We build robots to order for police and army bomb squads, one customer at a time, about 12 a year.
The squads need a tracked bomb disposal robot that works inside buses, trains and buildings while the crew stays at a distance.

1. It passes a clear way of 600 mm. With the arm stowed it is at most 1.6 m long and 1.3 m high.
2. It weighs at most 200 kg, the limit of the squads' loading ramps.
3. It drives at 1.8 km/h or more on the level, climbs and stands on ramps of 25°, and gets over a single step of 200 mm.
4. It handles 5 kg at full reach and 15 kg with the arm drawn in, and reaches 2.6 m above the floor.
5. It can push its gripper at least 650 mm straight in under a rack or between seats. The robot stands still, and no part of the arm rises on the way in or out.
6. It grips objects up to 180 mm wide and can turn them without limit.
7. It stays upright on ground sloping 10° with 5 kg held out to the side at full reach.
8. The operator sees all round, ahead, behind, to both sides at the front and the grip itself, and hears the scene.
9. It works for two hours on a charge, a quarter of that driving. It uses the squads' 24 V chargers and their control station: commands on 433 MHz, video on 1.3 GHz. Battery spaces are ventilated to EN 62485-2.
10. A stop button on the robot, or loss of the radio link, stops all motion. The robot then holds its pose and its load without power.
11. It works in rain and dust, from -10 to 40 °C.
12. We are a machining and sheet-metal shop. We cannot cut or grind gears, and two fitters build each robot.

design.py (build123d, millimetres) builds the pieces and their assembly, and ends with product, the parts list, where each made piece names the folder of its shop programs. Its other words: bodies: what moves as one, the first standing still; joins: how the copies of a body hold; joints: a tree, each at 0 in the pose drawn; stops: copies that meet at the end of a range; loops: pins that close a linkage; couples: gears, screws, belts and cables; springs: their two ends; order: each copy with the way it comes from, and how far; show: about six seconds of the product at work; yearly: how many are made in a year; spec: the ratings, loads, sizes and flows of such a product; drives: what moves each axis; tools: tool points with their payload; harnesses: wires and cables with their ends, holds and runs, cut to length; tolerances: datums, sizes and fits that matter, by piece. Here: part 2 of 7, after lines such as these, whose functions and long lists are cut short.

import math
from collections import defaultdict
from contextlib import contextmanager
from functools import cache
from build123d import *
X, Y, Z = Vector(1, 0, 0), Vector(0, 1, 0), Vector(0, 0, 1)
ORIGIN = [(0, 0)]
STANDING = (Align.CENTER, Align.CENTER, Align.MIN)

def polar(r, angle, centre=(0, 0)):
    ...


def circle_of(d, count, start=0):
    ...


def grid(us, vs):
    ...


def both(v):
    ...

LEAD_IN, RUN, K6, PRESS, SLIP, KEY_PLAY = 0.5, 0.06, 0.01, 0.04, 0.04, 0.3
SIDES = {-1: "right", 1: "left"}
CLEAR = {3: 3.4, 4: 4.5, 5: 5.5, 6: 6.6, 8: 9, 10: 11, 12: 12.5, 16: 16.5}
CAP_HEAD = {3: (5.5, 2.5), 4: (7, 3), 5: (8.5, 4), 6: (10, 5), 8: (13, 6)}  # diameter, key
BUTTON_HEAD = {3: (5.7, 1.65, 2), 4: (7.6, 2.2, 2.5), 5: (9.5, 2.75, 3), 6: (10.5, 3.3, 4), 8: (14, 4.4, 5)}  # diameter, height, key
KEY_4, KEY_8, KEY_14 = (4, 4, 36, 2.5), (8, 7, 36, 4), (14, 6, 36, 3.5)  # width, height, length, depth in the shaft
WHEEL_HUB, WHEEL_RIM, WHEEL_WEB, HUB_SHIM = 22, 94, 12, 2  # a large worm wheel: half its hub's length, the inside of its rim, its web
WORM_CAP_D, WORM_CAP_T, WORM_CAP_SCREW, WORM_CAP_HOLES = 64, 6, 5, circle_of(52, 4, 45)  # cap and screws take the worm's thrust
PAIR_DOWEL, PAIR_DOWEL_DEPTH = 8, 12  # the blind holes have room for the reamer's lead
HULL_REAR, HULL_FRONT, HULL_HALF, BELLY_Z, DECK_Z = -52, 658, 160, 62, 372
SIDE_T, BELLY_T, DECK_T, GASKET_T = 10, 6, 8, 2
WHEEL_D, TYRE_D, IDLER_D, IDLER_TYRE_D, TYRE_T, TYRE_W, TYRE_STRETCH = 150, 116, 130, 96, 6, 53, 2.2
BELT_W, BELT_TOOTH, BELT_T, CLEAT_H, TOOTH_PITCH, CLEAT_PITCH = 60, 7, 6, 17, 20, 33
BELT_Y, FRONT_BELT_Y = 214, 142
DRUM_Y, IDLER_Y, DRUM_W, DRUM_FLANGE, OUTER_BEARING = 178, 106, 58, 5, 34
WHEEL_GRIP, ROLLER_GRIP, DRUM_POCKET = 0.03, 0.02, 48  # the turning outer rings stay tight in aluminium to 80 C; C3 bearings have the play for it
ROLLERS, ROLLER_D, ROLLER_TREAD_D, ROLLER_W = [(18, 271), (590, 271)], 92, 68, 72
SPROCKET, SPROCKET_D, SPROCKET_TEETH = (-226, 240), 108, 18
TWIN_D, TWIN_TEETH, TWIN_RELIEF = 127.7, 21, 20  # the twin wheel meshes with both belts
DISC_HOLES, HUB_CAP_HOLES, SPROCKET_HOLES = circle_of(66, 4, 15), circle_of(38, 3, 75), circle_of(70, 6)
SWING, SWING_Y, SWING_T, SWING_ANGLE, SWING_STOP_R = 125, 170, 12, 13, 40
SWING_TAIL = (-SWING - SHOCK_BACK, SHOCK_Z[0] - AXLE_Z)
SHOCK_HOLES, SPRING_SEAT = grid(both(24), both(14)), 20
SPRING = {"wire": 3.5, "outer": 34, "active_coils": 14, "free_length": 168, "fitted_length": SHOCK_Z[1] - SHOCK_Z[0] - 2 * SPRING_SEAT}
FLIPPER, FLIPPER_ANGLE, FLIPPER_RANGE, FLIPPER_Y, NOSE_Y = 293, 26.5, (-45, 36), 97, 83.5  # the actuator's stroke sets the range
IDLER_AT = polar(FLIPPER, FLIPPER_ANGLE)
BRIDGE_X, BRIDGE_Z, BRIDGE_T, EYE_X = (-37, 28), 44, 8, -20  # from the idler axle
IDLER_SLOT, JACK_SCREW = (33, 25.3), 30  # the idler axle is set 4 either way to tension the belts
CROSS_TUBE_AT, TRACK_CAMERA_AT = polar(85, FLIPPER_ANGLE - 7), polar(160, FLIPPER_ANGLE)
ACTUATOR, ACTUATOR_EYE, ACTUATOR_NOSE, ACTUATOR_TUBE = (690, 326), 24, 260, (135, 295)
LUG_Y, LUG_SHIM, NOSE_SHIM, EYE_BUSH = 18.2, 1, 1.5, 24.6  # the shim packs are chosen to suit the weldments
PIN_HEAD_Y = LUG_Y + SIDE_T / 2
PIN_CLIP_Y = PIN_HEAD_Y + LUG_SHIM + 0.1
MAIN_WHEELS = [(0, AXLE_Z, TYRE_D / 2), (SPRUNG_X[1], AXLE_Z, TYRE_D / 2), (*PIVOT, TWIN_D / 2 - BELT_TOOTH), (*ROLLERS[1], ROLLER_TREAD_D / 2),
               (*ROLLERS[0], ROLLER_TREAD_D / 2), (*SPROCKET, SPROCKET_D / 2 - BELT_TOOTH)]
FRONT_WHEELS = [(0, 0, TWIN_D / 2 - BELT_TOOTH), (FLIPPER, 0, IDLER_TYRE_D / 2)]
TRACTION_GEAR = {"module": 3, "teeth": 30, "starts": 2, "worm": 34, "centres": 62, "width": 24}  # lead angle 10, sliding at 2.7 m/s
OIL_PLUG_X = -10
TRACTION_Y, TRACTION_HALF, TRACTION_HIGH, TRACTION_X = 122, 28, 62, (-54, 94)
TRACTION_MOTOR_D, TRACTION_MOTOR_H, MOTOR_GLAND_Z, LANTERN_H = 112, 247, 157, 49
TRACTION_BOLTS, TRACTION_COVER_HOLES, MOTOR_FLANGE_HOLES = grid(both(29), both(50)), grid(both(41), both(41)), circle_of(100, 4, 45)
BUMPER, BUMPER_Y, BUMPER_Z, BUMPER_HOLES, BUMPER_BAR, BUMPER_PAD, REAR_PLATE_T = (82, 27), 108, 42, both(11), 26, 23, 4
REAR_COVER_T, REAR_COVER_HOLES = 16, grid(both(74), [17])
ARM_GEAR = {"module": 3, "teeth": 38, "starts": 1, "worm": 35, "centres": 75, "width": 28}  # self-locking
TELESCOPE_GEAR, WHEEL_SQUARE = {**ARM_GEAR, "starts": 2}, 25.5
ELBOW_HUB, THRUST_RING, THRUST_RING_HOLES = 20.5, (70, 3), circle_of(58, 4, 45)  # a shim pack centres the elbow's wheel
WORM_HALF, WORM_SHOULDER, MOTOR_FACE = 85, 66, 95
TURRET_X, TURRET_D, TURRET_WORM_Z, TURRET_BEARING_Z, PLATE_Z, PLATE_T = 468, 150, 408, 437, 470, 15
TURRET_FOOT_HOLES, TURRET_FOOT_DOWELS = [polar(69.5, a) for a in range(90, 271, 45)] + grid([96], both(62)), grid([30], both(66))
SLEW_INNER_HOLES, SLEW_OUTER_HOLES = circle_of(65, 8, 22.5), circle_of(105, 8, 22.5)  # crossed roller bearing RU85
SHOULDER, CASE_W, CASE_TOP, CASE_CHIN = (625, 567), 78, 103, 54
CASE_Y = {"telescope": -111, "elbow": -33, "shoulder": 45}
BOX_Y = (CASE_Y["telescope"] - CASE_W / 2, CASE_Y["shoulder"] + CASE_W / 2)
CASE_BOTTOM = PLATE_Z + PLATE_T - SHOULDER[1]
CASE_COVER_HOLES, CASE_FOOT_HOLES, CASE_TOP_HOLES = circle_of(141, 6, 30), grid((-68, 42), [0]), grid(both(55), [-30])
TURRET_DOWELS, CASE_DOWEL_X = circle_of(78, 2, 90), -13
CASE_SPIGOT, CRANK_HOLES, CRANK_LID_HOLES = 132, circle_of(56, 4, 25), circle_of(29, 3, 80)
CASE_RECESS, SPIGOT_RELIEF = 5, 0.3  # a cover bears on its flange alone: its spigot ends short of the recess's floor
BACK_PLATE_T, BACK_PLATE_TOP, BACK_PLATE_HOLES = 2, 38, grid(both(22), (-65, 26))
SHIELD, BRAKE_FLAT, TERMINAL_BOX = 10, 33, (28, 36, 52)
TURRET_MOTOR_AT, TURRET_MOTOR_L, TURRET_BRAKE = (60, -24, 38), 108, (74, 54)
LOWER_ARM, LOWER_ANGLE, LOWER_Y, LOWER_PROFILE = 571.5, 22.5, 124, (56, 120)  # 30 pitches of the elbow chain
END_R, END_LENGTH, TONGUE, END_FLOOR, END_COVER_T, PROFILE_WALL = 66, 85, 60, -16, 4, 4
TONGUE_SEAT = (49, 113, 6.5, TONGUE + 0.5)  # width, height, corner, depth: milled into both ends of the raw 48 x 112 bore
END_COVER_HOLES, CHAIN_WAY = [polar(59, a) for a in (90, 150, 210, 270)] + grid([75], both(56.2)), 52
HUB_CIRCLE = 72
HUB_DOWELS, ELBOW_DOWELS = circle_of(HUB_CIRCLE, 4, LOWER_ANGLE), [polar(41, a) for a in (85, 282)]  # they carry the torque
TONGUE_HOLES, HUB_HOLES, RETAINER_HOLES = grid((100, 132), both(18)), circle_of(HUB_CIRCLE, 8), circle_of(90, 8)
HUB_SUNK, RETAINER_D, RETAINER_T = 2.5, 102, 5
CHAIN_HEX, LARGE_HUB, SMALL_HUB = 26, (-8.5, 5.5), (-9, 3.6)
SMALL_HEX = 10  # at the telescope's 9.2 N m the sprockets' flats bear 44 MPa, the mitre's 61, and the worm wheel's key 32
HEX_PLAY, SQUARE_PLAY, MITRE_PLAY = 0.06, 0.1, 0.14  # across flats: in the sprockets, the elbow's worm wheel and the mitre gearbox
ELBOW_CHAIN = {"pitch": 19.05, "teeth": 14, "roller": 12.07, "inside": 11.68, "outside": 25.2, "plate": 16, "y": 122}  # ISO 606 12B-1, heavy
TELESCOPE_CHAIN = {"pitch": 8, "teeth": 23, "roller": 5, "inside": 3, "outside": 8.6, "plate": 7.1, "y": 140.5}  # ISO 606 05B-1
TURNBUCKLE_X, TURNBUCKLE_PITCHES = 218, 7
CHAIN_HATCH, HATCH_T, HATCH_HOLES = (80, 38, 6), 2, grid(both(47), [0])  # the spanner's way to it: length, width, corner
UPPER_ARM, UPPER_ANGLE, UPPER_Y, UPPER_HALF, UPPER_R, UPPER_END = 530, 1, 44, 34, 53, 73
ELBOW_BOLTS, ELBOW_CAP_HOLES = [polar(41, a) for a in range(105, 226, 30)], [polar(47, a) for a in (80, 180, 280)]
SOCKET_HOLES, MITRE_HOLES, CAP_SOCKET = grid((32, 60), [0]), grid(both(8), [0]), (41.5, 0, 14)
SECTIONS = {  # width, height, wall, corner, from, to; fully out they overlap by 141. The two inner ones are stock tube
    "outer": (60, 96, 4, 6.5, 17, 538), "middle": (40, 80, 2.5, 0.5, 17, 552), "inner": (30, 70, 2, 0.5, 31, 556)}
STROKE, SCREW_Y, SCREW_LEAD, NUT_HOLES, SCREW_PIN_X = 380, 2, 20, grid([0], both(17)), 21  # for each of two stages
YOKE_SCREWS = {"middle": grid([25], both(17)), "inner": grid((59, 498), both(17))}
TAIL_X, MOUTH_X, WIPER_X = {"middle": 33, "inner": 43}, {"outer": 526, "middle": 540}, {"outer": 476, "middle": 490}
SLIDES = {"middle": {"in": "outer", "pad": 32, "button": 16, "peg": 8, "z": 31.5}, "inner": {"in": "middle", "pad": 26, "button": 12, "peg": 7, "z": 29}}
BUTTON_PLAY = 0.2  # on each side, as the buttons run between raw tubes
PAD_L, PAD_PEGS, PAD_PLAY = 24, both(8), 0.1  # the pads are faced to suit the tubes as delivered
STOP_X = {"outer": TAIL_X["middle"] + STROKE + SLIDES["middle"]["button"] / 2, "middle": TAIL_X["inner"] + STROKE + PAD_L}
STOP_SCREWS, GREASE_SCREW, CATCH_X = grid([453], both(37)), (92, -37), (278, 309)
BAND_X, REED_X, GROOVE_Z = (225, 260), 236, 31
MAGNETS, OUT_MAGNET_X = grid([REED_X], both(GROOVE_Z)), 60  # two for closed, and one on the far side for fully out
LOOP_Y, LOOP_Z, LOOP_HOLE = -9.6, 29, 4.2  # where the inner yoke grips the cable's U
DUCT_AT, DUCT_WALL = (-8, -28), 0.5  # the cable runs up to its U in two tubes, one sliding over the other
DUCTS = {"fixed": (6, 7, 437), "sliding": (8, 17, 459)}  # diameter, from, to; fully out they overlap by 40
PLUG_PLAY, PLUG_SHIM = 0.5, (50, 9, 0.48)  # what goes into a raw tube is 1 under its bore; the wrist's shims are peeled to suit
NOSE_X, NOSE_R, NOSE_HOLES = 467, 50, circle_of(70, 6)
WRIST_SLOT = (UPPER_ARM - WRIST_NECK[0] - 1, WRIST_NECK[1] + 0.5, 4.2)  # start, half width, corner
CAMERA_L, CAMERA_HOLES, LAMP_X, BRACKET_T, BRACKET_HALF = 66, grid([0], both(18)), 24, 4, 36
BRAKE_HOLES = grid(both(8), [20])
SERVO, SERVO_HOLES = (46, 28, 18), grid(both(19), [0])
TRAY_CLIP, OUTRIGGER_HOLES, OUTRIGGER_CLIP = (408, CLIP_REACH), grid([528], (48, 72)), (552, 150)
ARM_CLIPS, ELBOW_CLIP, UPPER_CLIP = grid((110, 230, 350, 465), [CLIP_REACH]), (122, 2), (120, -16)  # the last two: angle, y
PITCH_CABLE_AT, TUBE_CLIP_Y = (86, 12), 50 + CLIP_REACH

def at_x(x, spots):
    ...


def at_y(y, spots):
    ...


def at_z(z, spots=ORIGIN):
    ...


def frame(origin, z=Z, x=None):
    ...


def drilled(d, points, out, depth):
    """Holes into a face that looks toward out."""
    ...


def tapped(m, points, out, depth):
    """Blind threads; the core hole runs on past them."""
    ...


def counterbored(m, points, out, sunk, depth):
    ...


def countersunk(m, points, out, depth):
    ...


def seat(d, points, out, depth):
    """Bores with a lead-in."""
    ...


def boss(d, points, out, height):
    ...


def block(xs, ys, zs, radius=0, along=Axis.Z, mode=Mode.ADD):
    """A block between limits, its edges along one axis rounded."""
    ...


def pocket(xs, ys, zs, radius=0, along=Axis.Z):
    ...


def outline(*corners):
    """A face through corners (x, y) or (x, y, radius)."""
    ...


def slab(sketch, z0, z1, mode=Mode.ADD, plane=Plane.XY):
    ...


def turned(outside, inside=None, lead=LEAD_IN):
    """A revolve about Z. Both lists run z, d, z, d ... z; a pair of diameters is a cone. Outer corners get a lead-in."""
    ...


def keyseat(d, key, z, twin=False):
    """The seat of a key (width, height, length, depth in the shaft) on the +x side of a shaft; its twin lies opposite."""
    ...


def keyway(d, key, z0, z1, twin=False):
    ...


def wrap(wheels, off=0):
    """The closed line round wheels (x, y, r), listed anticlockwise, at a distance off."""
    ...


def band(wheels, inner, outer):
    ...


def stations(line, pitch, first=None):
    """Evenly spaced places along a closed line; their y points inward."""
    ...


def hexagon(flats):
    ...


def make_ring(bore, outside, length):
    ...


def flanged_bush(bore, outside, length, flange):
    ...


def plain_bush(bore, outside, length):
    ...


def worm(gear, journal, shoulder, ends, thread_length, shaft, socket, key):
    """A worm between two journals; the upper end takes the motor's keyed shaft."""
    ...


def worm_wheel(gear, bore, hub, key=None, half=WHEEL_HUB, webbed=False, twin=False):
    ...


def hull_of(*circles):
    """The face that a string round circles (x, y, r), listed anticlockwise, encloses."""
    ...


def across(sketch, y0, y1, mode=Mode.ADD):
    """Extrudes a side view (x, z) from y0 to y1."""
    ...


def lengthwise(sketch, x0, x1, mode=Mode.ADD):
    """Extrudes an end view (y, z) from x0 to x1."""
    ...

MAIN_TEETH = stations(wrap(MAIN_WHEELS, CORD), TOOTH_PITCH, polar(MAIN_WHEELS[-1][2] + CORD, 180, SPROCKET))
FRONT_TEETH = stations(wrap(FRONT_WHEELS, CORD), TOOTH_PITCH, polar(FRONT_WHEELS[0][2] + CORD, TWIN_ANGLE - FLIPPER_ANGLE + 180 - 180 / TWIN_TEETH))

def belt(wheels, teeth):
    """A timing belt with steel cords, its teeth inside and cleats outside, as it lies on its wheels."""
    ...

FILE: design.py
def belt_gaps(d, teeth):
    with BuildSketch() as gaps:
        with PolarLocations(d / 2, teeth):
            SlotOverall(2 * BELT_TOOTH + 3, 11)
    return gaps.sketch


def make_main_track_belt():
    return belt(MAIN_WHEELS, MAIN_TEETH)


def make_front_track_belt():
    return belt(FRONT_WHEELS, FRONT_TEETH)


def drum(flange, tyre):
    bore, hub, rim = 42 - WHEEL_GRIP, 25, tyre / 2 - TYRE_T - 4
    with BuildPart() as piece:
        turned((0, flange - 4, DRUM_FLANGE, tyre - 2 * TYRE_T, DRUM_W), (0, bore, 12, 36, OUTER_BEARING, bore, DRUM_W))
        with BuildSketch() as pockets:  # to save weight, under the disc
            for middle in range(60, 360, 90):
                SlotArc(Edge.make_three_point_arc(*[polar((hub + rim) / 2, middle + a) for a in (-17, 0, 17)]), rim - hub)
        slab(pockets.sketch, DRUM_W - DRUM_POCKET, DRUM_W, Mode.SUBTRACT)
        tapped(5, at_z(DRUM_W, DISC_HOLES), Z, 12)
    return piece.part


def make_wheel_drum():
    return drum(WHEEL_D, TYRE_D)


def make_idler_drum():
    return drum(IDLER_D, IDLER_TYRE_D)


def make_twin_drum():
    """The main belt drives its outer teeth, and its inner teeth drive the front belt."""
    with BuildPart() as piece:
        turned(mirrored((DRUM_FLANGE, TYRE_D - 2 * TYRE_T, TWIN_RELIEF, TWIN_D, DRUM_W), WHEEL_D), mirrored((OUTER_BEARING, 42 - WHEEL_GRIP, DRUM_W), 36))
        for s in SIDES:
            slab(belt_gaps(TWIN_D, TWIN_TEETH), *sorted((s * TWIN_RELIEF, s * DRUM_W)), Mode.SUBTRACT)
            tapped(5, at_z(s * DRUM_W, [(x, s * y) for x, y in DISC_HOLES]), Z * s, 12)
        drilled(16, at_z(DRUM_W, circle_of(82, 8)), Z, 2 * DRUM_W)  # to save weight
    return piece.part


def make_wheel_spacer():  # the nut clamps the inner rings through it
    return make_ring(20.2, 26, OUTER_BEARING - 12)


def make_twin_spacer():
    return make_ring(20.5, 26, 2 * OUTER_BEARING)


def tyre(d):
    """Moulded under size, and stretched onto its drum."""
    with BuildPart() as piece:
        turned((0, d, TYRE_W), (0, d - 2 * TYRE_T - TYRE_STRETCH, TYRE_W), lead=0)
    return piece.part


def make_wheel_tyre():
    return tyre(TYRE_D)


def make_idler_tyre():
    return tyre(IDLER_TYRE_D)


def guide_disc(d, tyre_d, dish):
    with BuildPart() as disc:
        turned((-2, 41.8, 0, tyre_d - 8, 9, d, 14), (-2, 30, 6, (dish - 4, dish), 12.5, (d - 20, d - 16), 14))
        drilled(CLEAR[5], at_z(6, DISC_HOLES), Z, 6)
        drilled(3, at_z(6, HUB_CAP_HOLES), Z, 8)
    return disc.part


def make_wheel_disc():
    return guide_disc(WHEEL_D, TYRE_D, 88)


def make_idler_disc():
    return guide_disc(IDLER_D, IDLER_TYRE_D, 81)


def make_hub_cap():
    with BuildPart() as cap:
        turned((-3, 30 - SLIP, 0, 50, 5, 27, 10, (27, 22), 12))
        drilled(CLEAR[3], at_z(5, HUB_CAP_HOLES), Z, 5)
    return cap.part


def axle_end(z):
    """From a wheel's inner face outward: bearing seats, thread relief and thread."""
    return (z, 20 + K6, z + OUTER_BEARING + 9, 13.5, z + OUTER_BEARING + 12, 16, z + OUTER_BEARING + 21)


def mirrored(row, middle):
    return (*[v if k % 2 else -v for k, v in enumerate(row[::-1])], middle, *row)


def axle_thread(z, s=1):
    return thread(True, 16, s * (z + OUTER_BEARING + 12), s * (z + OUTER_BEARING + 21))


def make_rear_axle():
    with BuildPart() as axle:
        turned((-20, 16, -9, 13.5, -6, 16 - SLIP, 0, 40, 14, 26, *axle_end(DRUM_Y - HULL_HALF)))
    return axle.part


def make_swing_axle():
    with BuildPart() as axle:
        turned((-SWING_T - 3, 36, -SWING_T, 22 + PRESS, -0.2, *axle_end(2)[1:]))  # the wheel's nut draws this head against the arm
    return axle.part


def make_pivot_axle():
    with BuildPart() as axle:
        turned(mirrored((DRUM_Y - OUTER_BEARING - 12, *axle_end(DRUM_Y)[1:]), 25 - RUN))
    return axle.part


def make_idler_axle():
    """Once the belts are tensioned, its two nuts clamp both plates between washers and sleeves."""
    with BuildPart() as axle:
        turned(mirrored((FLIPPER_Y + SIDE_T / 2 - 0.5, *axle_end(IDLER_Y)[1:]), 25 - RUN))
        drilled(6, at_x(12.5, grid([0], both(FLIPPER_Y))), X, 25)
    return axle.part


def make_idler_washer():
    with BuildPart() as washer:
        turned((FLIPPER_Y + SIDE_T / 2 - IDLER_Y, 42, -1, 26, 0), (FLIPPER_Y + SIDE_T / 2 - IDLER_Y, 20.2, 0))
    return washer.part


def make_idler_sleeve():  # faced to suit the welded frame
    return make_ring(25.2, 36, FLIPPER_Y - (SIDE_T + EYE_BUSH) / 2)


def make_eye_bush():  # the actuator's eye turns on it
    with BuildPart() as bush:
        turned((-EYE_BUSH / 2, 30 - RUN, EYE_BUSH / 2), (-EYE_BUSH / 2, 25, EYE_BUSH / 2))
    return bush.part


def make_return_roller():
    with BuildPart() as roller:
        turned((0, ROLLER_D, 5, ROLLER_TREAD_D, ROLLER_W - 5, ROLLER_D, ROLLER_W), (0, 28 - ROLLER_GRIP, 8, 22, ROLLER_W - 8, 28 - ROLLER_GRIP, ROLLER_W))
    return roller.part


def make_roller_axle():
    start = DRUM_Y - HULL_HALF
    with BuildPart() as axle:
        turned((-18, 12, -9, 9.5, -5.5, 12 - SLIP, 0, 28, start - 2, 16, start, 12 + K6, start + ROLLER_W))
        tapped(8, at_z(start + ROLLER_W), Z, 14)
    return axle.part


def make_swing_arm():
    with BuildPart() as arm:
        across(hull_of((0, 0, 18), (-50, 0, 26), (-SWING, 0, 23), (*SWING_TAIL, 12), (-50, -1, 26)), *both(SWING_T / 2))
        with BuildSketch(Plane.XZ):  # the stop ends the travel both ways
            SlotArc(Edge.make_three_point_arc(*[polar(SWING_STOP_R, 180 + a) for a in (-SWING_ANGLE / 2, 0, SWING_ANGLE / 2)]), 15.1)
        extrude(amount=SWING_T, both=True, mode=Mode.SUBTRACT)
        drilled(22, at_y(SWING_T / 2, [(0, 0), (-SWING, 0)]), Y, SWING_T)
        drilled(10, at_y(SWING_T / 2, [SWING_TAIL]), Y, SWING_T)
    return arm.part


def make_swing_bush():
    return flanged_bush(16, 22, SWING_T, 1.9)


def make_swing_pin():
    with BuildPart() as pin:
        turned((-18, 12, -9, 9.5, -5.5, 12 - SLIP, 0, 30, 2, 16 - RUN, 16.2, 9.5, 19.7, 12, 32))
    return pin.part


def make_pivot_nut():
    with BuildPart() as nut:
        turned((0, 34, 19))
        drilled(12, at_z(19), Z, 19)
        for ys in ((15, 20), (-20, -15)):
            pocket(both(20), ys, (7, 19))
    return nut.part


def make_swing_stop():
    with BuildPart() as stud:
        turned((-18, 12, -9, 9.5, -5.5, 12 - SLIP, 0, 26, 3, 15, 16))
    return stud.part


def make_shock_bracket():
    with BuildPart() as bracket:
        block(both(31), both(21), (0, 6), 6)
        boss(26, at_z(6), Z, 10)
        drilled(10, at_z(16), Z, 16)
        drilled(CLEAR[5], at_z(6, SHOCK_HOLES), Z, 6)
    return bracket.part


def make_shock_pin():
    with BuildPart() as pin:
        turned((-12, 10, -3, 7.8, 0, 16, 27.8, 10 - RUN, 48.2, 8, 49.25, 10 - RUN, 52), lead=0.3)
        drilled(4.5, [(8, 0, 10)], X, 16)  # for a tommy bar
    return pin.part


def make_shock_cup():
    with BuildPart() as cup:
        turned((-90, 48, -14, 20, 11), (-90, 42, -SPRING_SEAT, 0, 11))
        drilled(10, [(0, 10, 0)], Y, 20)
    return cup.part


def make_shock_plunger():
    with BuildPart() as plunger:
        turned((-11, 20, 14, 41.9, 95), (-11, 0, SPRING_SEAT, 37, 95))
        drilled(10, [(0, 10, 0)], Y, 20)
        drilled(2, [(0, 21, 26)], Y, 4)  # vent
    return plunger.part


def make_shock_spring():
    with BuildPart() as spring:
        turned((0, SPRING["outer"], SPRING["fitted_length"]), (0, SPRING["outer"] - 2 * SPRING["wire"], SPRING["fitted_length"]), lead=0)
    return spring.part


# ---------------------------------------------------------------- front tracks

def make_flipper_plate():
    (x, z), face = IDLER_AT, SIDE_T / 2
    with BuildPart() as plate:
        across(outline((-34, -42, 26), (x + BRIDGE_X[1], z - 22, 12), (x + BRIDGE_X[1], z + BRIDGE_Z), (x + BRIDGE_X[0], z + BRIDGE_Z), (-34, 36, 26)), -face, face)
        drilled(32, at_y(face, ORIGIN), Y, SIDE_T)
        pocket([x + u for u in both(IDLER_SLOT[0] / 2)], both(face), [z + v for v in both(IDLER_SLOT[1] / 2)], 5, Axis.Y)
        drilled(6, [(x + BRIDGE_X[1], 0, z)], X, BRIDGE_X[1])
        drilled(12, at_y(face, [TRACK_CAMERA_AT]), Y, SIDE_T)
        drilled(4, at_y(face, [polar(v, FLIPPER_ANGLE + 90, TRACK_CAMERA_AT) for _, v in CAMERA_HOLES]), Y, SIDE_T)
    return plate.part


def make_flipper_bridge():
    with BuildPart() as bridge:
        block(BRIDGE_X, both(FLIPPER_Y + SIDE_T / 2), (0, BRIDGE_T), 2)
        drilled(8, [(EYE_X, 0, BRIDGE_T)], Z, BRIDGE_T)
    return bridge.part


def make_flipper_tube():
    half = FLIPPER_Y - SIDE_T / 2
    with BuildPart() as tube:
        turned((-half, 30, half), (-half, 22, half), lead=0)
        drilled(4, [(0, -15, y) for y in both(TUBE_CLIP_Y)], -Y, 6)
    return tube.part


def make_flipper_bush():
    return flanged_bush(25, 32, SIDE_T, 1.8)


def make_eye_bolt():
    with BuildPart() as eye:
        turned((-13, 8, 0, (20, 14), 7), lead=0)
        with Locations(frame((0, 0, 20), Y)):
            Torus(14, 4)
    return eye.part


def make_tilt_actuator():
    with BuildPart() as case:
        block((32, 225), both(36), (-28, 58), 8, Axis.X)
        block((178, 222), both(39), (-31, 61), 8, Axis.X)
        across(hull_of((0, 0, 15), (40, 0, 15)), *both(ACTUATOR_EYE / 2))
        drilled(10, [(0, ACTUATOR_EYE / 2, 0)], Y, ACTUATOR_EYE)
        boss(44, [(225, 0, 0)], X, ACTUATOR_NOSE - 225)
        drilled(30.1, [(ACTUATOR_NOSE, 0, 0)], X, 146)
    return case.part


def make_tilt_actuator_plate():
    with BuildPart() as plate:
        block((185, 215), (-39.5, -39), (-22, 52), 2, Axis.Y)
    return plate.part


def make_tilt_actuator_tube():
    with BuildPart() as tube:
        turned((ACTUATOR_TUBE[0], 30, ACTUATOR_TUBE[1]), (ACTUATOR_TUBE[0], 20.1, ACTUATOR_TUBE[1]))
    return tube.part


def make_tilt_actuator_rod():
    with BuildPart() as rod:
        boss(20, [(0, 0, 0)], -X, 180)
        boss(42, [(0, -ACTUATOR_EYE / 2, 0)], Y, ACTUATOR_EYE)
        drilled(30, [(0, ACTUATOR_EYE / 2, 0)], Y, ACTUATOR_EYE)
    return rod.part


def make_actuator_pin():
    with BuildPart() as pin:
        turned((-PIN_HEAD_Y - 4, 16, -PIN_HEAD_Y, 10 - RUN, PIN_CLIP_Y, 8, PIN_CLIP_Y + 1.05, 10 - RUN, PIN_CLIP_Y + 3.7), lead=0.3)
    return pin.part


# ---------------------------------------------------------------- traction drives

def make_traction_case():
    a = TRACTION_GEAR["centres"]
    with BuildPart() as case:
        block(TRACTION_X, both(TRACTION_HIGH), both(TRACTION_HALF), 4)
        boss(60, at_z(TRACTION_HALF), Z, 30)
        seat(100, at_z(-TRACTION_HALF), -Z, 44)
        seat(47, at_z(16), -Z, 34)
        seat(37, at_z(58), Z, 8)
        for s in SIDES:
            seat(42, [(a, s * TRACTION_HIGH, 0)], Y * s, TRACTION_HIGH)
            tapped(WORM_CAP_SCREW, at_y(s * TRACTION_HIGH, [(a + x, z) for x, z in WORM_CAP_HOLES]), Y * s, 11.5)
            drilled(12, [(OIL_PLUG_X, s * TRACTION_HIGH, 0)], Y * s, 20)
        tapped(8, at_z(TRACTION_HALF, TRACTION_BOLTS), Z, 17)
        tapped(5, at_z(-TRACTION_HALF, TRACTION_COVER_HOLES), -Z, 10)
        tapped(6, at_x(TRACTION_X[0], grid(both(BUMPER_Z), BUMPER_HOLES)), -X, 14)
    return case.part


def make_traction_cover():
    with BuildPart() as cover:
        block(both(52), both(52), (-12, 0), 11)
        turned((0, 100 - 0.1, 6), lead=0)
        seat(47, at_z(6), Z, 12)
        drilled(38, at_z(6), Z, 14)
        drilled(CLEAR[5], at_z(0, TRACTION_COVER_HOLES), Z, 12)
    return cover.part


def make_traction_worm():
    return worm(TRACTION_GEAR, 20, 46, (-58, 105), 44, 12, 24.5, 4)


def make_traction_worm_wheel():
    return worm_wheel(TRACTION_GEAR, 25, 38, KEY_8)


def make_sprocket_shaft():
    with BuildPart() as shaft:
        turned((-34, 25 + K6, WHEEL_HUB, 31, 38, 25 + K6, 122))
        keyseat(25, KEY_8, 0)
        keyseat(25, KEY_8, BELT_Y - TRACTION_Y)
        tapped(8, at_z(122), Z, 18)
    return shaft.part


def make_track_sprocket():
    half = BELT_W / 2
    with BuildPart() as sprocket:
        turned((-half, SPROCKET_D, 14 - half, 82, half - 14, SPROCKET_D, half), (-half, 25, half))
        slab(belt_gaps(SPROCKET_D, SPROCKET_TEETH), -half, half, Mode.SUBTRACT)
        keyway(25, KEY_8, -half, half)
        tapped(4, at_z(half, SPROCKET_HOLES), Z, 10)
    return sprocket.part


def make_sprocket_cap():
    with BuildPart() as cap:
        turned((0, 90, 7, 50, 11, 28, 14), (0, CLEAR[8], 5, 18, 14))
        counterbored(4, at_z(7, SPROCKET_HOLES), Z, 4.5, 7)
        drilled(5, at_z(11, circle_of(39, 4, 20)), Z, 11)  # for a puller
    return cap.part


def make_worm_cap():  # its spigot is faced to suit, to set the bearings' end play
    with BuildPart() as cap:
        turned((-4, 42 - SLIP, 0, WORM_CAP_D, WORM_CAP_T), (-4, 35, -1, 0, WORM_CAP_T))
        drilled(CLEAR[WORM_CAP_SCREW], at_z(WORM_CAP_T, WORM_CAP_HOLES), Z, WORM_CAP_T)
    return cap.part


def make_motor_lantern():
    with BuildPart() as lantern:  # takes a B14 flange C120: spigot 80, four M6 on 100
        turned((-4, 42 - SLIP, 0, 85, LANTERN_H - 8, 116, LANTERN_H), (-4, 35, 8, 64, LANTERN_H - 4, 80, LANTERN_H))
        drilled(CLEAR[WORM_CAP_SCREW], at_z(8, WORM_CAP_HOLES), Z, 8)
        drilled(CLEAR[6], at_z(LANTERN_H, MOTOR_FLANGE_HOLES), Z, 8)
    return lantern.part


def make_traction_motor():
    d, h = TRACTION_MOTOR_D, TRACTION_MOTOR_H
    with BuildPart() as motor:
        turned((-3, 80 - SLIP, 0, d + 4, 14, d, h - 58, d + 1.5, h - 44, d - 2, h - 42, d + 4, h), (-3, 12.1, 40, 0, h), lead=0)
        fillet(motor.edges().sort_by(Axis.Z)[-1], 9)
        block((-d / 2 - 14, -d / 2 + 6), both(17), (h - 76, h - 50), 5, Axis.X)
        boss(16, [(-d / 2 - 7, 0, h - 74)], -Z, h - 74 - MOTOR_GLAND_Z)
        boss(16, at_z(0, circle_of(d - 2, 4, 45)), Z, 28)
        for a in range(45, 360, 90):  # the hood's screws
            boss(6, [(*polar(d / 2, a), h - 34)], Vector(polar(1, a)), 3.5)
        drilled(6, at_z(0, MOTOR_FLANGE_HOLES), -Z, 14)
    return motor.part


def make_traction_motor_plate():
    with BuildPart() as plate:
        turned((94, TRACTION_MOTOR_D + 1, 154), (94, TRACTION_MOTOR_D, 154), lead=0)
        block((-TRACTION_MOTOR_D, 0), both(38), (0, TRACTION_MOTOR_H), mode=Mode.INTERSECT)
    return plate.part


def make_motor_shaft(d, length, key, key_length, inside):
    """It points to -z from the motor's face, with its key."""
    with BuildPart() as shaft:
        turned((-length, d - 0.01, inside))
        block((0, d / 2 + 0.4 * key), both(key / 2 - 0.01), (1 - length, 1 - length + key_length))
    return shaft.part


def make_rear_plate():
    with BuildPart() as plate:
        block((-REAR_PLATE_T, 0), both(BUMPER_Y + BUMPER[0] / 2), both(BUMPER_Z + BUMPER[1] / 2), 3, Axis.X)
        for zs in ((28, 80), (-80, -28)):
            pocket((-REAR_PLATE_T, 0), both(BUMPER_Y - BUMPER[0] / 2), zs, 8, Axis.X)
        drilled(CLEAR[6], at_x(0, grid([y + v for y in both(TRACTION_Y) for v in BUMPER_HOLES], both(BUMPER_Z))), X, REAR_PLATE_T)
        drilled(4, at_x(0, REAR_COVER_HOLES), X, REAR_PLATE_T)
    return plate.part


def make_rear_cover():
    with BuildPart() as cover:
        block((-REAR_COVER_T, 0), both(85), (-20, 28), 6, Axis.X)
        fillet(cover.faces().sort_by(Axis.X)[0].edges(), 3)
        pocket((3 - REAR_COVER_T, 0), both(66), (-17, 25), 3, Axis.X)
        drilled(CLEAR[4], at_x(0, REAR_COVER_HOLES), X, REAR_COVER_T)
    return cover.part


def bumper_holes(x):
    return [(x, TRACTION_Y - BUMPER_Y + v, 0) for v in BUMPER_HOLES]


def make_bumper_bar():
    with BuildPart() as bar:
        block((-BUMPER_BAR, 0), both(BUMPER[0] / 2), both(BUMPER[1] / 2), 2, Axis.X)
        counterbored(6, bumper_holes(-BUMPER_BAR), -X, 11, BUMPER_BAR)
    return bar.part


def make_bumper_pad():
    with BuildPart() as pad:
        with BuildSketch(Plane.YZ):
            RectangleRounded(*BUMPER, 4)
        extrude(amount=-BUMPER_PAD, taper=3)
        with Locations(*[frame((-BUMPER_PAD, y, 0), X) for y in both(26)]):
            Cone(4, 3.4, 12, align=STANDING, mode=Mode.SUBTRACT)
    return pad.part


# ---------------------------------------------------------------- turret and shoulder box

def worm_bores(place):
    """Two bearing seats and their cap threads, about the z axis of place."""
    for s in SIDES:
        out = Vector(way(place, Z * s))
        seat(42, [point(place, (0, 0, s * WORM_HALF))], out, WORM_HALF - WORM_SHOULDER + 0.5)
        drilled(41.6, [point(place, (0, 0, s * WORM_HALF))], out, WORM_HALF)
        tapped(WORM_CAP_SCREW, [point(place, p) for p in at_z(s * WORM_HALF, WORM_CAP_HOLES)], out, 13)

def make_turret_case():
    a, top, bearing_z = ARM_GEAR["centres"], PLATE_Z - DECK_Z - 1.5, TURRET_BEARING_Z - DECK_Z
    with BuildPart() as case:
        slab(outline((-TURRET_D / 2, -TURRET_D / 2, 74), (a - 30, -TURRET_D / 2, 9), (a - 30, -WORM_HALF), (a + 30, -WORM_HALF, 3), (a + 30, WORM_HALF, 3),
                     (a - 30, WORM_HALF), (a - 30, TURRET_D / 2, 9), (-TURRET_D / 2, TURRET_D / 2, 74)), 0, 66)
        boss(TURRET_D - 2, at_z(0), Z, top)
        drilled(128, at_z(0), -Z, bearing_z - 12)
        seat(120, at_z(top), Z, top - bearing_z)
        drilled(92, at_z(top), Z, top)
        drilled(5, at_z(bearing_z, SLEW_OUTER_HOLES), Z, 12)
        worm_bores(frame((a, 0, TURRET_WORM_Z - DECK_Z), Y))
        tapped(6, at_z(0, TURRET_FOOT_HOLES), -Z, 17)
        drilled(PAIR_DOWEL, at_z(0, TURRET_FOOT_DOWELS), -Z, PAIR_DOWEL_DEPTH)
    return case.part


def make_slewing_bearing_outer():
    with BuildPart() as ring:
        turned((0, 120, 15), (0, 85.1, 15))
        counterbored(5, at_z(15, SLEW_OUTER_HOLES), Z, 5.4, 15)
    return ring.part


def make_slewing_bearing_inner():
    with BuildPart() as ring:
        turned((0, 85, 15), (0, 55, 15))
        drilled(5, at_z(15, SLEW_INNER_HOLES), Z, 15)
    return ring.part


def make_turret_hub():
    ring, top = TURRET_BEARING_Z + 15 - TURRET_WORM_Z, PLATE_Z - TURRET_WORM_Z
    with BuildPart() as hub:
        turned((-33, 45, -WHEEL_HUB, 42.5, -19, 45 + K6, WHEEL_HUB, 55 + K6, ring, 80, ring + 2, 95, top, 45 - SLIP, top + 4), (-33, 33, top + 4))
        keyseat(45, KEY_14, 0, twin=True)
        drilled(CLEAR[5], at_z(top, SLEW_INNER_HOLES), Z, top - ring)
        drilled(PAIR_DOWEL, at_z(top, TURRET_DOWELS), Z, PAIR_DOWEL_DEPTH)
    return hub.part


def make_turret_plate():
    reach, r = SHOULDER[0] - TURRET_X, TURRET_D / 2
    with BuildPart() as plate:
        slab(outline((-r, BOX_Y[1], 78), (-r, -42, 70), (50, BOX_Y[0], 10), (reach + CASE_CHIN, BOX_Y[0]), (reach + CASE_CHIN, BOX_Y[1])), 0, PLATE_T)
        seat(45, at_z(0), -Z, 5)
        seat(33, at_z(PLATE_T), Z, PLATE_T)
        counterbored(5, at_z(PLATE_T, SLEW_INNER_HOLES), Z, 6, PLATE_T)
        counterbored(8, [(reach + x, y, 0) for x, _ in CASE_FOOT_HOLES for y in CASE_Y.values()], -Z, 8.5, PLATE_T)
        drilled(PAIR_DOWEL, at_z(PLATE_T, TURRET_DOWELS), Z, PLATE_T)
        drilled(10, at_z(PLATE_T, grid([reach + CASE_DOWEL_X], CASE_Y.values())), Z, PLATE_T)
        tapped(4, at_z(PLATE_T, [(x - TURRET_X, y) for x, y in OUTRIGGER_HOLES]), Z, 9)
    return plate.part


def make_arm_gear_case():
    face = CASE_W / 2
    with BuildPart() as case:
        across(outline((-WORM_HALF, CASE_BOTTOM), (CASE_CHIN, CASE_BOTTOM), (CASE_CHIN, -62, 12), (WORM_HALF, -31), (WORM_HALF, CASE_TOP), (-WORM_HALF, CASE_TOP)), -face, face)
        drilled(128, [(0, face, 0)], Y, CASE_W)
        for s in SIDES:
            seat(CASE_SPIGOT, [(0, s * face, 0)], Y * s, CASE_RECESS)
            tapped(5, at_y(s * face, CASE_COVER_HOLES), Y * s, 12.5)
        worm_bores(frame((0, 0, ARM_GEAR["centres"]), X))
        tapped(8, at_z(CASE_BOTTOM, CASE_FOOT_HOLES), -Z, 20.5)
        drilled(10, [(CASE_DOWEL_X, 0, CASE_BOTTOM)], -Z, 12)
        tapped(5, at_z(CASE_TOP, CASE_TOP_HOLES), Z, 11)
        tapped(4, at_x(-WORM_HALF, BACK_PLATE_HOLES), -X, 10)
    return case.part


def make_box_lid():
    with BuildPart() as lid:
        block((-82, 62), (BOX_Y[0] + 2, BOX_Y[1] - 2), (0, 6), 3)
        block((-78, 46), (BOX_Y[0] + 16, BOX_Y[1] - 6), (6, 12), 3)
        counterbored(5, [(x, y + v, 12) for x, v in CASE_TOP_HOLES for y in CASE_Y.values()], Z, 6, 12)
    return lid.part


def make_box_back_plate():
    with BuildPart() as plate:
        block((-BACK_PLATE_T, 0), BOX_Y, (CASE_BOTTOM + 6, BACK_PLATE_TOP), 2, Axis.X)
        drilled(CLEAR[4], [(0, y + v, z) for y in CASE_Y.values() for v, z in BACK_PLATE_HOLES], X, BACK_PLATE_T)
    return plate.part


def make_arm_worm(gear):
    return worm(gear, 20, WORM_SHOULDER, both(WORM_SHOULDER + 15), 50, 12, 30.5, 4)


def make_shoulder_worm_wheel():  # the turret has the same
    return worm_wheel(ARM_GEAR, 45, 62, KEY_14, WHEEL_HUB - HUB_SHIM, webbed=True, twin=True)


def make_elbow_worm_wheel():
    return worm_wheel(ARM_GEAR, WHEEL_SQUARE, 41, half=ELBOW_HUB, webbed=True)


def make_telescope_worm_wheel():
    return worm_wheel(TELESCOPE_GEAR, 12, 23, KEY_4, webbed=True)


def adapter(spigot, spigot_l, outside, floor, nose, cup, m, holes, radial):
    with BuildPart() as piece:
        turned((-spigot_l, spigot - SLIP, 0, outside, floor + cup), (-spigot_l, spigot - 6, floor, nose, floor + cup))
        counterbored(m, at_z(floor + cup, holes), Z, cup + m + 0.5, floor + cup)
        drilled(CLEAR[radial], [(outside / 2, 0, floor + cup / 2)], X, outside)
        for s in SIDES:
            drilled(BUTTON_HEAD[radial][0] + 0.5, [(s * outside / 2, 0, floor + cup / 2)], X * s, 1)
    return piece.part


def make_motor_adapter():
    return adapter(42, 4, 66, MOTOR_FACE - WORM_HALF, 52, 13, WORM_CAP_SCREW, WORM_CAP_HOLES, 5)


def nose_holes(d, z):
    return [((s * d / 2, 0, z), X * s) for s in SIDES]


def nose_threads(d=52, z=6.5, m=5, depth=8):
    return [t for p, out in nose_holes(d, z) for t in tapped_holes(m, [p], out, depth)]


def make_gearmotor(size):
    (head_d, head), (motor_d, motor) = size["head"], size["motor"]
    with BuildPart() as unit:
        turned((0, 52 - SLIP, 15, head_d, head, 44, head + SHIELD, motor_d, head + SHIELD + motor), (0, 12.1, 30, 0, head + SHIELD + motor))
        for p, out in nose_holes(52, 6.5):
            drilled(5, [p], out, 8)
    return unit.part


def make_motor_shield(size):
    with BuildPart() as shield:
        turned((0, size["motor"][0] + 2, SHIELD), (0, 44, SHIELD))
    return shield.part


def make_motor_brake(d, length):
    """The hood over brake and encoder."""
    with BuildPart() as hood:
        turned((0, d, length), (0, 0, length - 3, 18, length), lead=2)
        block(both(BRAKE_FLAT), both(BRAKE_FLAT), (0, length), mode=Mode.INTERSECT)
        drilled(6, at_z(length, circle_of(54, 4, 45)), Z, 3)
        drilled(4, at_x(-BRAKE_FLAT, BRAKE_HOLES), -X, 8)
    return hood.part


def make_turret_brake():
    with BuildPart() as hood:
        add(make_motor_brake(*TURRET_BRAKE))
        block((-BRAKE_FLAT - 3, 9 - BRAKE_FLAT), both(18), (7, 46), 9, Axis.X)  # the cover of its hand release
    return hood.part


def make_brake_plug(d):
    with BuildPart() as plug:
        turned((0, d, 3, (d, d - 6), 5), lead=0)
    return plug.part


def make_terminal_box():
    deep, wide, long = TERMINAL_BOX
    with BuildPart() as box:
        block((BRAKE_FLAT, BRAKE_FLAT + deep), both(wide / 2), (-long, 0), 3, Axis.X)
        drilled(15, [(BRAKE_FLAT + deep / 2, 0, 0)], Z, 4)
    return box.part


def make_turret_gearhead():
    x, y, z = TURRET_MOTOR_AT
    with BuildPart() as head:
        turned((0, 52 - SLIP, 15, 66, 58, 64, 59, 66, 64, 54, 67))
        boss(46, [(-22, y, z)], X, x + 22)
        boss(70, [(x - 8, y, z)], X, 8)
        drilled(12.1, at_z(0), -Z, 30)
        for spot in circle_of(52, 4, 45):  # the cover's screws
            drilled(10, at_z(67, [spot]), Z, 3)
            boss(CAP_HEAD[4][0], at_z(64, [spot]), Z, 2.5)
            slab(Pos(*spot) * hexagon(CAP_HEAD[4][1]), 64.5, 67, Mode.SUBTRACT)
        for p, out in nose_holes(52, 6.5):
            drilled(5, [p], out, 8)
    return head.part


def make_turret_motor():
    with BuildPart() as motor:
        turned((0, 70, TURRET_MOTOR_L))
    return motor.part


def make_shoulder_cover():
    with BuildPart() as cover:
        turned((-17, 92, SPIGOT_RELIEF - CASE_RECESS, CASE_SPIGOT - 3 * SLIP, 0, 152, 7, 112, 11.5), (-17, 75, 3, 68, 7.5, 98, 11.5))  # the 68 clears the bearing's cage
        drilled(CLEAR[5], at_z(7, CASE_COVER_HOLES), Z, 7)
    return cover.part


def make_box_cover():
    with BuildPart() as cover:
        turned((-17, 50, SPIGOT_RELIEF - CASE_RECESS, CASE_SPIGOT - 3 * SLIP, 0, 152, 5, 102, 9), (-17, 28, -9, 22, 9))
        drilled(CLEAR[5], at_z(5, CASE_COVER_HOLES), Z, 5)
        drilled(5, at_z(9, CRANK_HOLES), Z, 14)
        tapped(3, at_z(-17, SERVO_HOLES), -Z, 8)
    return cover.part


def make_cover_hub():
    with BuildPart() as hub:
        turned((-3, 22 - SLIP, 0, 72, 4, 40, 18), (-3, 16, 18))
        drilled(CLEAR[5], at_z(4, CRANK_HOLES), Z, 4)
        tapped(3, at_z(18, CRANK_LID_HOLES), Z, 6)
    return hub.part


def make_grease_lid():
    with BuildPart() as lid:
        turned((-4, 16 - SLIP, 0, 40, 3))
        drilled(CLEAR[3], at_z(3, CRANK_LID_HOLES), Z, 3)
    return lid.part


def make_shoulder_partition():
    with BuildPart() as disc:
        turned((-5, CASE_SPIGOT - 3 * SLIP, 5, 92, 17), (-5, 68, -3, 75, 17))
    return disc.part


def make_elbow_partition():
    with BuildPart() as disc:
        turned((-5, CASE_SPIGOT - 3 * SLIP, 5, THRUST_RING[0], 17), (-5, 42, 5, 47, 17))
        tapped(4, at_z(17, THRUST_RING_HOLES), Z, 9)
    return disc.part


def make_elbow_thrust_ring():  # clamps the 6005's outer ring against the worm's 850 N of lift
    d, thickness = THRUST_RING
    with BuildPart() as ring:
        turned((0, d, thickness), (0, 42.5, thickness), lead=0)
        drilled(CLEAR[4], at_z(thickness, THRUST_RING_HOLES), Z, thickness)
    return ring.part


def make_shoulder_hub():
    with BuildPart() as hub:
        turned((-55, 45, -44, 42.5, -41, 45 + K6, 42, 52, 47, 90 - SLIP, 56), (-55, 32, 36, 36, 56))
        keyseat(45, KEY_14, 0, twin=True)
        drilled(6, at_z(56, circle_of(HUB_CIRCLE, 8, LOWER_ANGLE)), Z, 9)
        drilled(PAIR_DOWEL, at_z(56, circle_of(HUB_CIRCLE, 4)), Z, 9)
    return hub.part


def sprocket_end(z):
    """From z on: the blank of a chain sprocket's hexagon, and its circlip groove."""
    groove = z + LARGE_HUB[1] - LARGE_HUB[0]
    return (z, 29.5, groove, 23.9, groove + 1.3, 25, groove + 3)


def small_end(z):
    """The hexagon's blank, the clip's groove and the end of a shaft whose telescope sprocket has its teeth at z."""
    back, front = (z + v for v in SMALL_HUB)
    return (back, 12 + K6, front, 8, front + 1.05, 9.9, z + 6.5)


def hexagon_on(flats, z0, z1, play=HEX_PLAY):
    slab(Face(Wire.make_circle(flats), [hexagon(flats - play).wire()]), z0, z1, Mode.SUBTRACT)


def make_elbow_drive_tube():  # a square for the wheel and a hexagon for the sprocket: 105 MPa of shear at 300 N m
    end = sprocket_end(ELBOW_CHAIN["y"] + LARGE_HUB[0] - CASE_Y["elbow"])
    with BuildPart() as tube:
        turned((-42, 25, -34, 22.5, -31, 25 + K6, 0.5 - ELBOW_HUB, 30 - RUN, *end), (-42, 16, -30, 13, end[-1] - 12, 16, end[-1]), lead=0.3)
        hexagon_on(CHAIN_HEX, end[0], end[-1])
        with PolarLocations((WHEEL_SQUARE - SQUARE_PLAY) / 2 + 2, 4):
            Box(4, 30, 2 * ELBOW_HUB, mode=Mode.SUBTRACT)
    return tube.part


def make_telescope_drive_shaft():
    end = small_end(TELESCOPE_CHAIN["y"] - CASE_Y["telescope"])
    with BuildPart() as shaft:
        turned((-33, 12 + K6, -31.1, 11.5, -30, 12 + K6, WHEEL_HUB, 11.5, WHEEL_HUB + 1.1, 12 + K6, *end), lead=0.3)
        keyseat(12, KEY_4, 0)
        hexagon_on(SMALL_HEX, end[0], end[2])
    return shaft.part


def make_tube_bush():
    return plain_bush(30, 36, 20)


def make_shaft_bush():
    return plain_bush(12.1, 16, 12)


# ---------------------------------------------------------------- lower arm

def pitch_radius(chain):
    return chain["pitch"] / 2 / math.sin(math.pi / chain["teeth"])


def tooth_gaps(chain):
    r, seat_r = pitch_radius(chain), chain["roller"] / 2 + 0.08
    with BuildSketch() as gaps:
        with PolarLocations(r, chain["teeth"]):
            add(hull_of((0, 0, seat_r), (0.6 * chain["roller"], 0, 1.45 * seat_r)))
    return gaps.sketch


def make_elbow_sprocket():
    with BuildPart() as sprocket:
        turned((LARGE_HUB[0], 46, -LARGE_HUB[1], 93, LARGE_HUB[1]))
        slab(tooth_gaps(ELBOW_CHAIN), *LARGE_HUB, Mode.SUBTRACT)
        slab(hexagon(CHAIN_HEX), *LARGE_HUB, Mode.SUBTRACT)
    return sprocket.part


def make_telescope_sprocket():
    with BuildPart() as sprocket:
        turned((SMALL_HUB[0], 26, -1.4, 62, 1.4, 26, SMALL_HUB[1]))
        slab(tooth_gaps(TELESCOPE_CHAIN), -6, 6, Mode.SUBTRACT)
        slab(hexagon(SMALL_HEX), *SMALL_HUB, Mode.SUBTRACT)
    return sprocket.part


def chain_wheels(chain):
    return [(x, 0, pitch_radius(chain)) for x in (0, LOWER_ARM)]


def chain_pins(chain):
    return [(p.position.X, p.position.Y) for p in stations(wrap(chain_wheels(chain)), chain["pitch"])]


def turnbuckle_pins():
    """The places in the elbow chain that the turnbuckle takes; it hangs on the first and the last."""
    middle = (TURNBUCKLE_X, -pitch_radius(ELBOW_CHAIN))
    return sorted(sorted(chain_pins(ELBOW_CHAIN), key=lambda p: math.dist(p, middle))[:TURNBUCKLE_PITCHES + 1])


def make_chain(chain, gap=()):
    inside, plate = chain["inside"], chain["plate"]
    with BuildPart() as piece:
        for s in SIDES:
            across(band(chain_wheels(chain), *both(plate / 2)), *sorted((s * inside / 2, s * chain["outside"] / 2)))
        boss(chain["roller"] - 0.2, at_y(-inside / 2, [p for p in chain_pins(chain) if p not in gap]), Y, inside)
        if gap:
            (x0, z), *_, (x1, _) = gap
            pocket((x0 + plate / 2, x1 - plate / 2), both(chain["outside"]), (z - plate, z + plate))
    return piece.part


def make_elbow_chain():
    (x0, z), *_, (x1, _) = gap = turnbuckle_pins()
    middle, high = (x0 + x1) / 2, ELBOW_CHAIN["plate"] / 2 - 0.5
    with BuildPart() as chain:
        add(make_chain(ELBOW_CHAIN, gap))
        boss(10, [(x0, 0, z)], X, x1 - x0)
        for x in (x0, x1):
            block((x - 10, x + 10), both(ELBOW_CHAIN["inside"] / 2), (z - high, z + high), 5, Axis.Y)
        for u, v in ((-35.5, -30.5), (-30, 30), (30.5, 35.5)):
            lengthwise(Pos(0, z) * hexagon(16), middle + u, middle + v)
        boss(15, [(middle - 31, 0, z)], X, 62)
    return chain.part


def make_chain_hatch():
    with BuildPart() as lid:
        block(both(CHAIN_HATCH[0] / 2 + 14), both(CHAIN_HATCH[1] / 2 + 5), (0, HATCH_T), 8)
        drilled(CLEAR[4], at_z(HATCH_T, HATCH_HOLES), Z, HATCH_T)
    return lid.part


def on_drum(r, angle, y):
    """A place on the round end of an arm; its x runs round the drum."""
    (u, v), (p, q) = polar(1, angle), polar(1, angle + 90)
    return frame((r * u, y, r * v), (u, 0, v), (p, 0, q))


def clip_hole(at):
    tapped(4, [point(at, (0, 0, 0.1))], Vector(way(at)), 7)


def arm_end_outline():
    corner = LOWER_PROFILE[1] / 2 - 1
    return hull_of((0, 0, END_R), (END_LENGTH - 1, -corner, 1), (END_LENGTH - 1, corner, 1))


@cache
def arm_end():
    """What both ends of the lower arm share: a chain case with a tongue for the profile."""
    half = LOWER_PROFILE[0] / 2
    with BuildPart() as end:
        across(arm_end_outline(), -half, half - END_COVER_T)
        block((END_LENGTH, END_LENGTH + TONGUE), *[both(v / 2 - 0.1) for v in TONGUE_SEAT[:2]], TONGUE_SEAT[2] + 0.5, Axis.X)
        across(hull_of((0, 0, CHAIN_WAY), (END_LENGTH + TONGUE, 0, CHAIN_WAY)), END_FLOOR, half, Mode.SUBTRACT)
        tapped(4, at_y(half - END_COVER_T, END_COVER_HOLES), Y, 9)
        drilled(5, at_y(-half, TONGUE_HOLES), -Y, half + END_FLOOR)
    return end.part


def make_shoulder_housing():
    with BuildPart() as housing:
        add(arm_end())
        seat(90, [(0, -LOWER_PROFILE[0] / 2, 0)], -Y, 5)
        drilled(34, [(0, END_FLOOR, 0)], Y, 12)
        counterbored(6, at_y(END_FLOOR, HUB_HOLES), Y, HUB_SUNK, 12)
        drilled(PAIR_DOWEL, at_y(END_FLOOR, HUB_DOWELS), Y, 12)
    return housing.part


def make_elbow_housing():
    with BuildPart() as housing:
        add(arm_end())
        boss(122, [(0, -LOWER_PROFILE[0] / 2, 0)], -Y, 9)
        drilled(RETAINER_D + 0.5, [(0, END_FLOOR, 0)], Y, RETAINER_T)
        seat(80, [(0, END_FLOOR - RETAINER_T, 0)], Y, 13)
        drilled(72, [(0, END_FLOOR, 0)], Y, 22)
        tapped(4, at_y(END_FLOOR - RETAINER_T, RETAINER_HOLES), Y, 9)
        clip_hole(on_drum(END_R, *ELBOW_CLIP))
    return housing.part


def make_chain_cover():
    with BuildPart() as cover:
        across(arm_end_outline(), -END_COVER_T, 0)
        drilled(CLEAR[4], at_y(0, END_COVER_HOLES), Y, END_COVER_T)
    return cover.part


def profile(width, height, wall, corner, grooves=()):
    with BuildSketch() as section:
        RectangleRounded(width, height, corner)
        RectangleRounded(width - 2 * wall, height - 2 * wall, max(corner - wall, 0.3), mode=Mode.SUBTRACT)
        for spot in grid(both(width / 2), grooves):
            with Locations(spot):
                Rectangle(3, 3.5, mode=Mode.SUBTRACT)
    return section.sketch


def make_lower_arm_profile():
    (wide, high, corner, depth), roof = TONGUE_SEAT, -LOWER_PROFILE[1] / 2
    with BuildPart() as tube:
        lengthwise(profile(*LOWER_PROFILE, PROFILE_WALL, 4, (-36, 0, 36)), END_LENGTH, LOWER_ARM - END_LENGTH)
        drilled(CLEAR[5], at_y(-LOWER_PROFILE[0] / 2, TONGUE_HOLES + [(LOWER_ARM - x, z) for x, z in TONGUE_HOLES]), -Y, PROFILE_WALL)
        drilled(4, at_y(LOWER_PROFILE[0] / 2, ARM_CLIPS), Y, PROFILE_WALL)
        for x in (END_LENGTH, LOWER_ARM - END_LENGTH - depth):
            pocket((x, x + depth), both(wide / 2), both(high / 2), corner, Axis.X)
        pocket([TURNBUCKLE_X + u for u in both(CHAIN_HATCH[0] / 2)], both(CHAIN_HATCH[1] / 2), (roof, roof + PROFILE_WALL), CHAIN_HATCH[2])
        drilled(4, at_z(roof, [(TURNBUCKLE_X + u, v) for u, v in HATCH_HOLES]), -Z, PROFILE_WALL)
    return tube.part


def make_bearing_retainer():
    with BuildPart() as ring:
        turned((0, RETAINER_D, RETAINER_T), (0, 72, RETAINER_T))
        countersunk(4, at_z(RETAINER_T, RETAINER_HOLES), Z, RETAINER_T)
    return ring.part


def make_elbow_shaft():
    end = sprocket_end(ELBOW_CHAIN["y"] + LARGE_HUB[0] - UPPER_Y - UPPER_HALF)
    with BuildPart() as shaft:
        turned((-3, 24 - SLIP, 0, 98, 8, 58, 12, 50 + K6, 23, 42.5, 25, 45, *end), (-3, 16, 9, 13, end[-1] - 12, 16, end[-1]), lead=0.3)
        hexagon_on(CHAIN_HEX, end[0], end[-1])
        drilled(6, at_z(8, [(x, -z) for x, z in ELBOW_BOLTS]), Z, 8)
        drilled(PAIR_DOWEL, at_z(8, [(x, -z) for x, z in ELBOW_DOWELS]), Z, 8)
    return shaft.part


def make_mitre_shaft():
    end = small_end(TELESCOPE_CHAIN["y"] - UPPER_Y)
    with BuildPart() as shaft:
        turned((11, (SMALL_HEX - 0.2, end[1]), 12, end[1], 22.5, 17, 30.8, 12 + K6, *end), lead=0.3)
        hexagon_on(SMALL_HEX, 11, 21, MITRE_PLAY)
        hexagon_on(SMALL_HEX, end[0], end[2])
    return shaft.part


# ---------------------------------------------------------------- upper arm and telescope

def socket_for(name, x0, x1, play=0.2):
    width, height, _, corner, _, _ = SECTIONS[name]
    pocket((x0, x1), both(width / 2 + play), both(height / 2 + play), corner + play, Axis.X)


def make_upper_arm_housing():
    floor = SECTIONS["outer"][4]
    with BuildPart() as housing:
        across(hull_of((0, 0, UPPER_R), (UPPER_END - 1, 1 - UPPER_R, 1), (UPPER_END - 1, UPPER_R - 1, 1)), *both(UPPER_HALF))
        socket_for("outer", floor, UPPER_END)
        drilled(40.2, [(floor, SCREW_Y, 0)], X, 35)
        seat(24, [(0, UPPER_HALF, 0)], Y, 16)
        pocket((-22, floor - 10), (-UPPER_HALF, LOOP_Y + 7), (-38, -23), 6.5, Axis.Y)  # cable way
        drilled(DUCTS["fixed"][0] + 0.1, [(floor, *DUCT_AT)], X, 14)
        counterbored(6, at_y(-UPPER_HALF, ELBOW_BOLTS), -Y, 25.5, 2 * UPPER_HALF)
        drilled(CLEAR[5], at_y(-UPPER_HALF, MITRE_HOLES), -Y, 20)
        tapped(4, at_y(-UPPER_HALF, ELBOW_CAP_HOLES), -Y, 9)
        counterbored(4, at_z(-UPPER_R, SOCKET_HOLES), -Z, 1, 2 * UPPER_R)
        drilled(PAIR_DOWEL, at_y(UPPER_HALF, ELBOW_DOWELS), Y, PAIR_DOWEL_DEPTH)
        clip_hole(on_drum(UPPER_R, *UPPER_CLIP))
    return housing.part


def make_elbow_cap():
    with BuildPart() as cap:
        turned((0, 104, 4, 83, 24, (83, 60), 52), (0, 71, 23, (71, 54), 49, 0, 52))
        drilled(CLEAR[4], at_z(4, ELBOW_CAP_HOLES), Z, 4)
        drilled(12, [CAP_SOCKET], X, 10)
    return cap.part


def wrist_slot(origin=0):
    """The wrist's neck leaves through the far wall."""
    start, half, corner = WRIST_SLOT
    pocket((start - origin, UPPER_ARM + 2 * NOSE_R - origin), (10, UPPER_HALF), both(half), corner, Axis.Y)


def telescope_section(name, pads, grooves=()):
    """A tube with the peg holes of its pads, and of the buttons and yokes of a sliding one."""
    width, height, wall, corner, x0, x1 = SECTIONS[name]
    lengthwise(profile(width, height, wall, corner, grooves), x0, x1)
    wrist_slot()
    drilled(8, at_z(height / 2, grid(pads, PAD_PEGS)), Z, height)
    if name in SLIDES:
        drilled(SLIDES[name]["peg"], at_y(width / 2, button_spots(name, TAIL_X[name])), Y, width)
        drilled(6, at_y(width / 2, YOKE_SCREWS[name]), Y, width)


def button_spots(name, x):
    return grid([x], both(SLIDES[name]["z"]))


def make_outer_section():
    width, height, wall = SECTIONS["outer"][:3]
    with BuildPart() as tube:
        telescope_section("outer", [MOUTH_X["outer"]], (-GROOVE_Z, 0, GROOVE_Z))
        drilled(4, at_z(height / 2, SOCKET_HOLES), Z, height)
        drilled(CLEAR[4], at_y(-width / 2, STOP_SCREWS + [(UPPER_ARM + x, z) for x, z in NOSE_HOLES if x < 0]), -Y, wall)
        drilled(4, at_y(-width / 2, [GREASE_SCREW]), -Y, wall)
        drilled(SLIDES["middle"]["peg"], at_y(width / 2, button_spots("middle", MOUTH_X["outer"])), Y, wall)
    return tube.part


def make_middle_section():
    width, _, wall = SECTIONS["middle"][:3]
    with BuildPart() as tube:
        telescope_section("middle", [TAIL_X["middle"], STOP_X["middle"], MOUTH_X["middle"]])
        drilled(SLIDES["inner"]["peg"], at_y(width / 2, button_spots("inner", MOUTH_X["middle"])), Y, width)
        drilled(8.1, at_y(-width / 2, MAGNETS), -Y, wall)
        drilled(8.1, [(OUT_MAGNET_X, width / 2, 0)], Y, wall)
    return tube.part


def make_inner_section():
    with BuildPart() as tube:
        telescope_section("inner", [TAIL_X["inner"]])
    return tube.part


def bore_of(name):
    width, height, wall = SECTIONS[name][:3]
    return width / 2 - wall, height / 2 - wall


def gap_round(name):
    """Beside and above a sliding section."""
    return [bore - size / 2 for bore, size in zip(bore_of(SLIDES[name]["in"]), SECTIONS[name])]


def make_slide_pad(name):  # 1400 N and under 3 MPa with 5 kg at full reach
    thickness = gap_round(name)[1] - PAD_PLAY
    with BuildPart() as pad:
        block(both(PAD_L / 2), both(SLIDES[name]["pad"] / 2), (0, thickness), 2)
        boss(8 + PRESS, at_z(0, grid([0], PAD_PEGS)), -Z, SECTIONS[name][2] - 0.1)
        if name == "middle":  # clears the tips of the socket's screws
            pocket(both(PAD_L), both(3.2), (thickness - 1.2, thickness))
    return pad.part


def make_slide_button(name):
    with BuildPart() as button:
        turned((0.1 - SECTIONS[name][2], SLIDES[name]["peg"] + PRESS, 0, SLIDES[name]["button"], gap_round(name)[0] - BUTTON_PLAY), lead=0.3)
    return button.part


def make_slide_disc():  # the near side's pad at the outer section's mouth
    thickness = gap_round("middle")[0] - BUTTON_PLAY
    with BuildPart() as disc:
        turned((0, 84, thickness))
        drilled(4, at_z(thickness, NOSE_HOLES), Z, thickness)
    return disc.part


def make_stop_plate():
    wall = -bore_of("outer")[0]
    with BuildPart() as plate:
        block((STOP_X["outer"], STOP_SCREWS[0][0] + 9), (wall, wall + 5), both(41.4), 2, Axis.Y)
        drilled(4, at_y(wall, STOP_SCREWS), -Y, 5)
    return plate.part


def make_felt_wiper(name):
    with BuildPart() as ring:
        block((0, 10), *map(both, bore_of(SLIDES[name]["in"])), 2.5, Axis.X)
        socket_for(name, 0, 10, 0.05)
    return ring.part


def plate_in(name, xs):
    """A plate that floats in a section, pinned by four set screws through its sides."""
    half, high = (v - PLUG_PLAY for v in bore_of(name))
    block(xs, both(half), both(high), 1, Axis.X)
    for s in SIDES:
        tapped(6, [(x, s * half, z) for x, z in YOKE_SCREWS[name] if xs[0] < x < xs[1]], Y * s, 5)
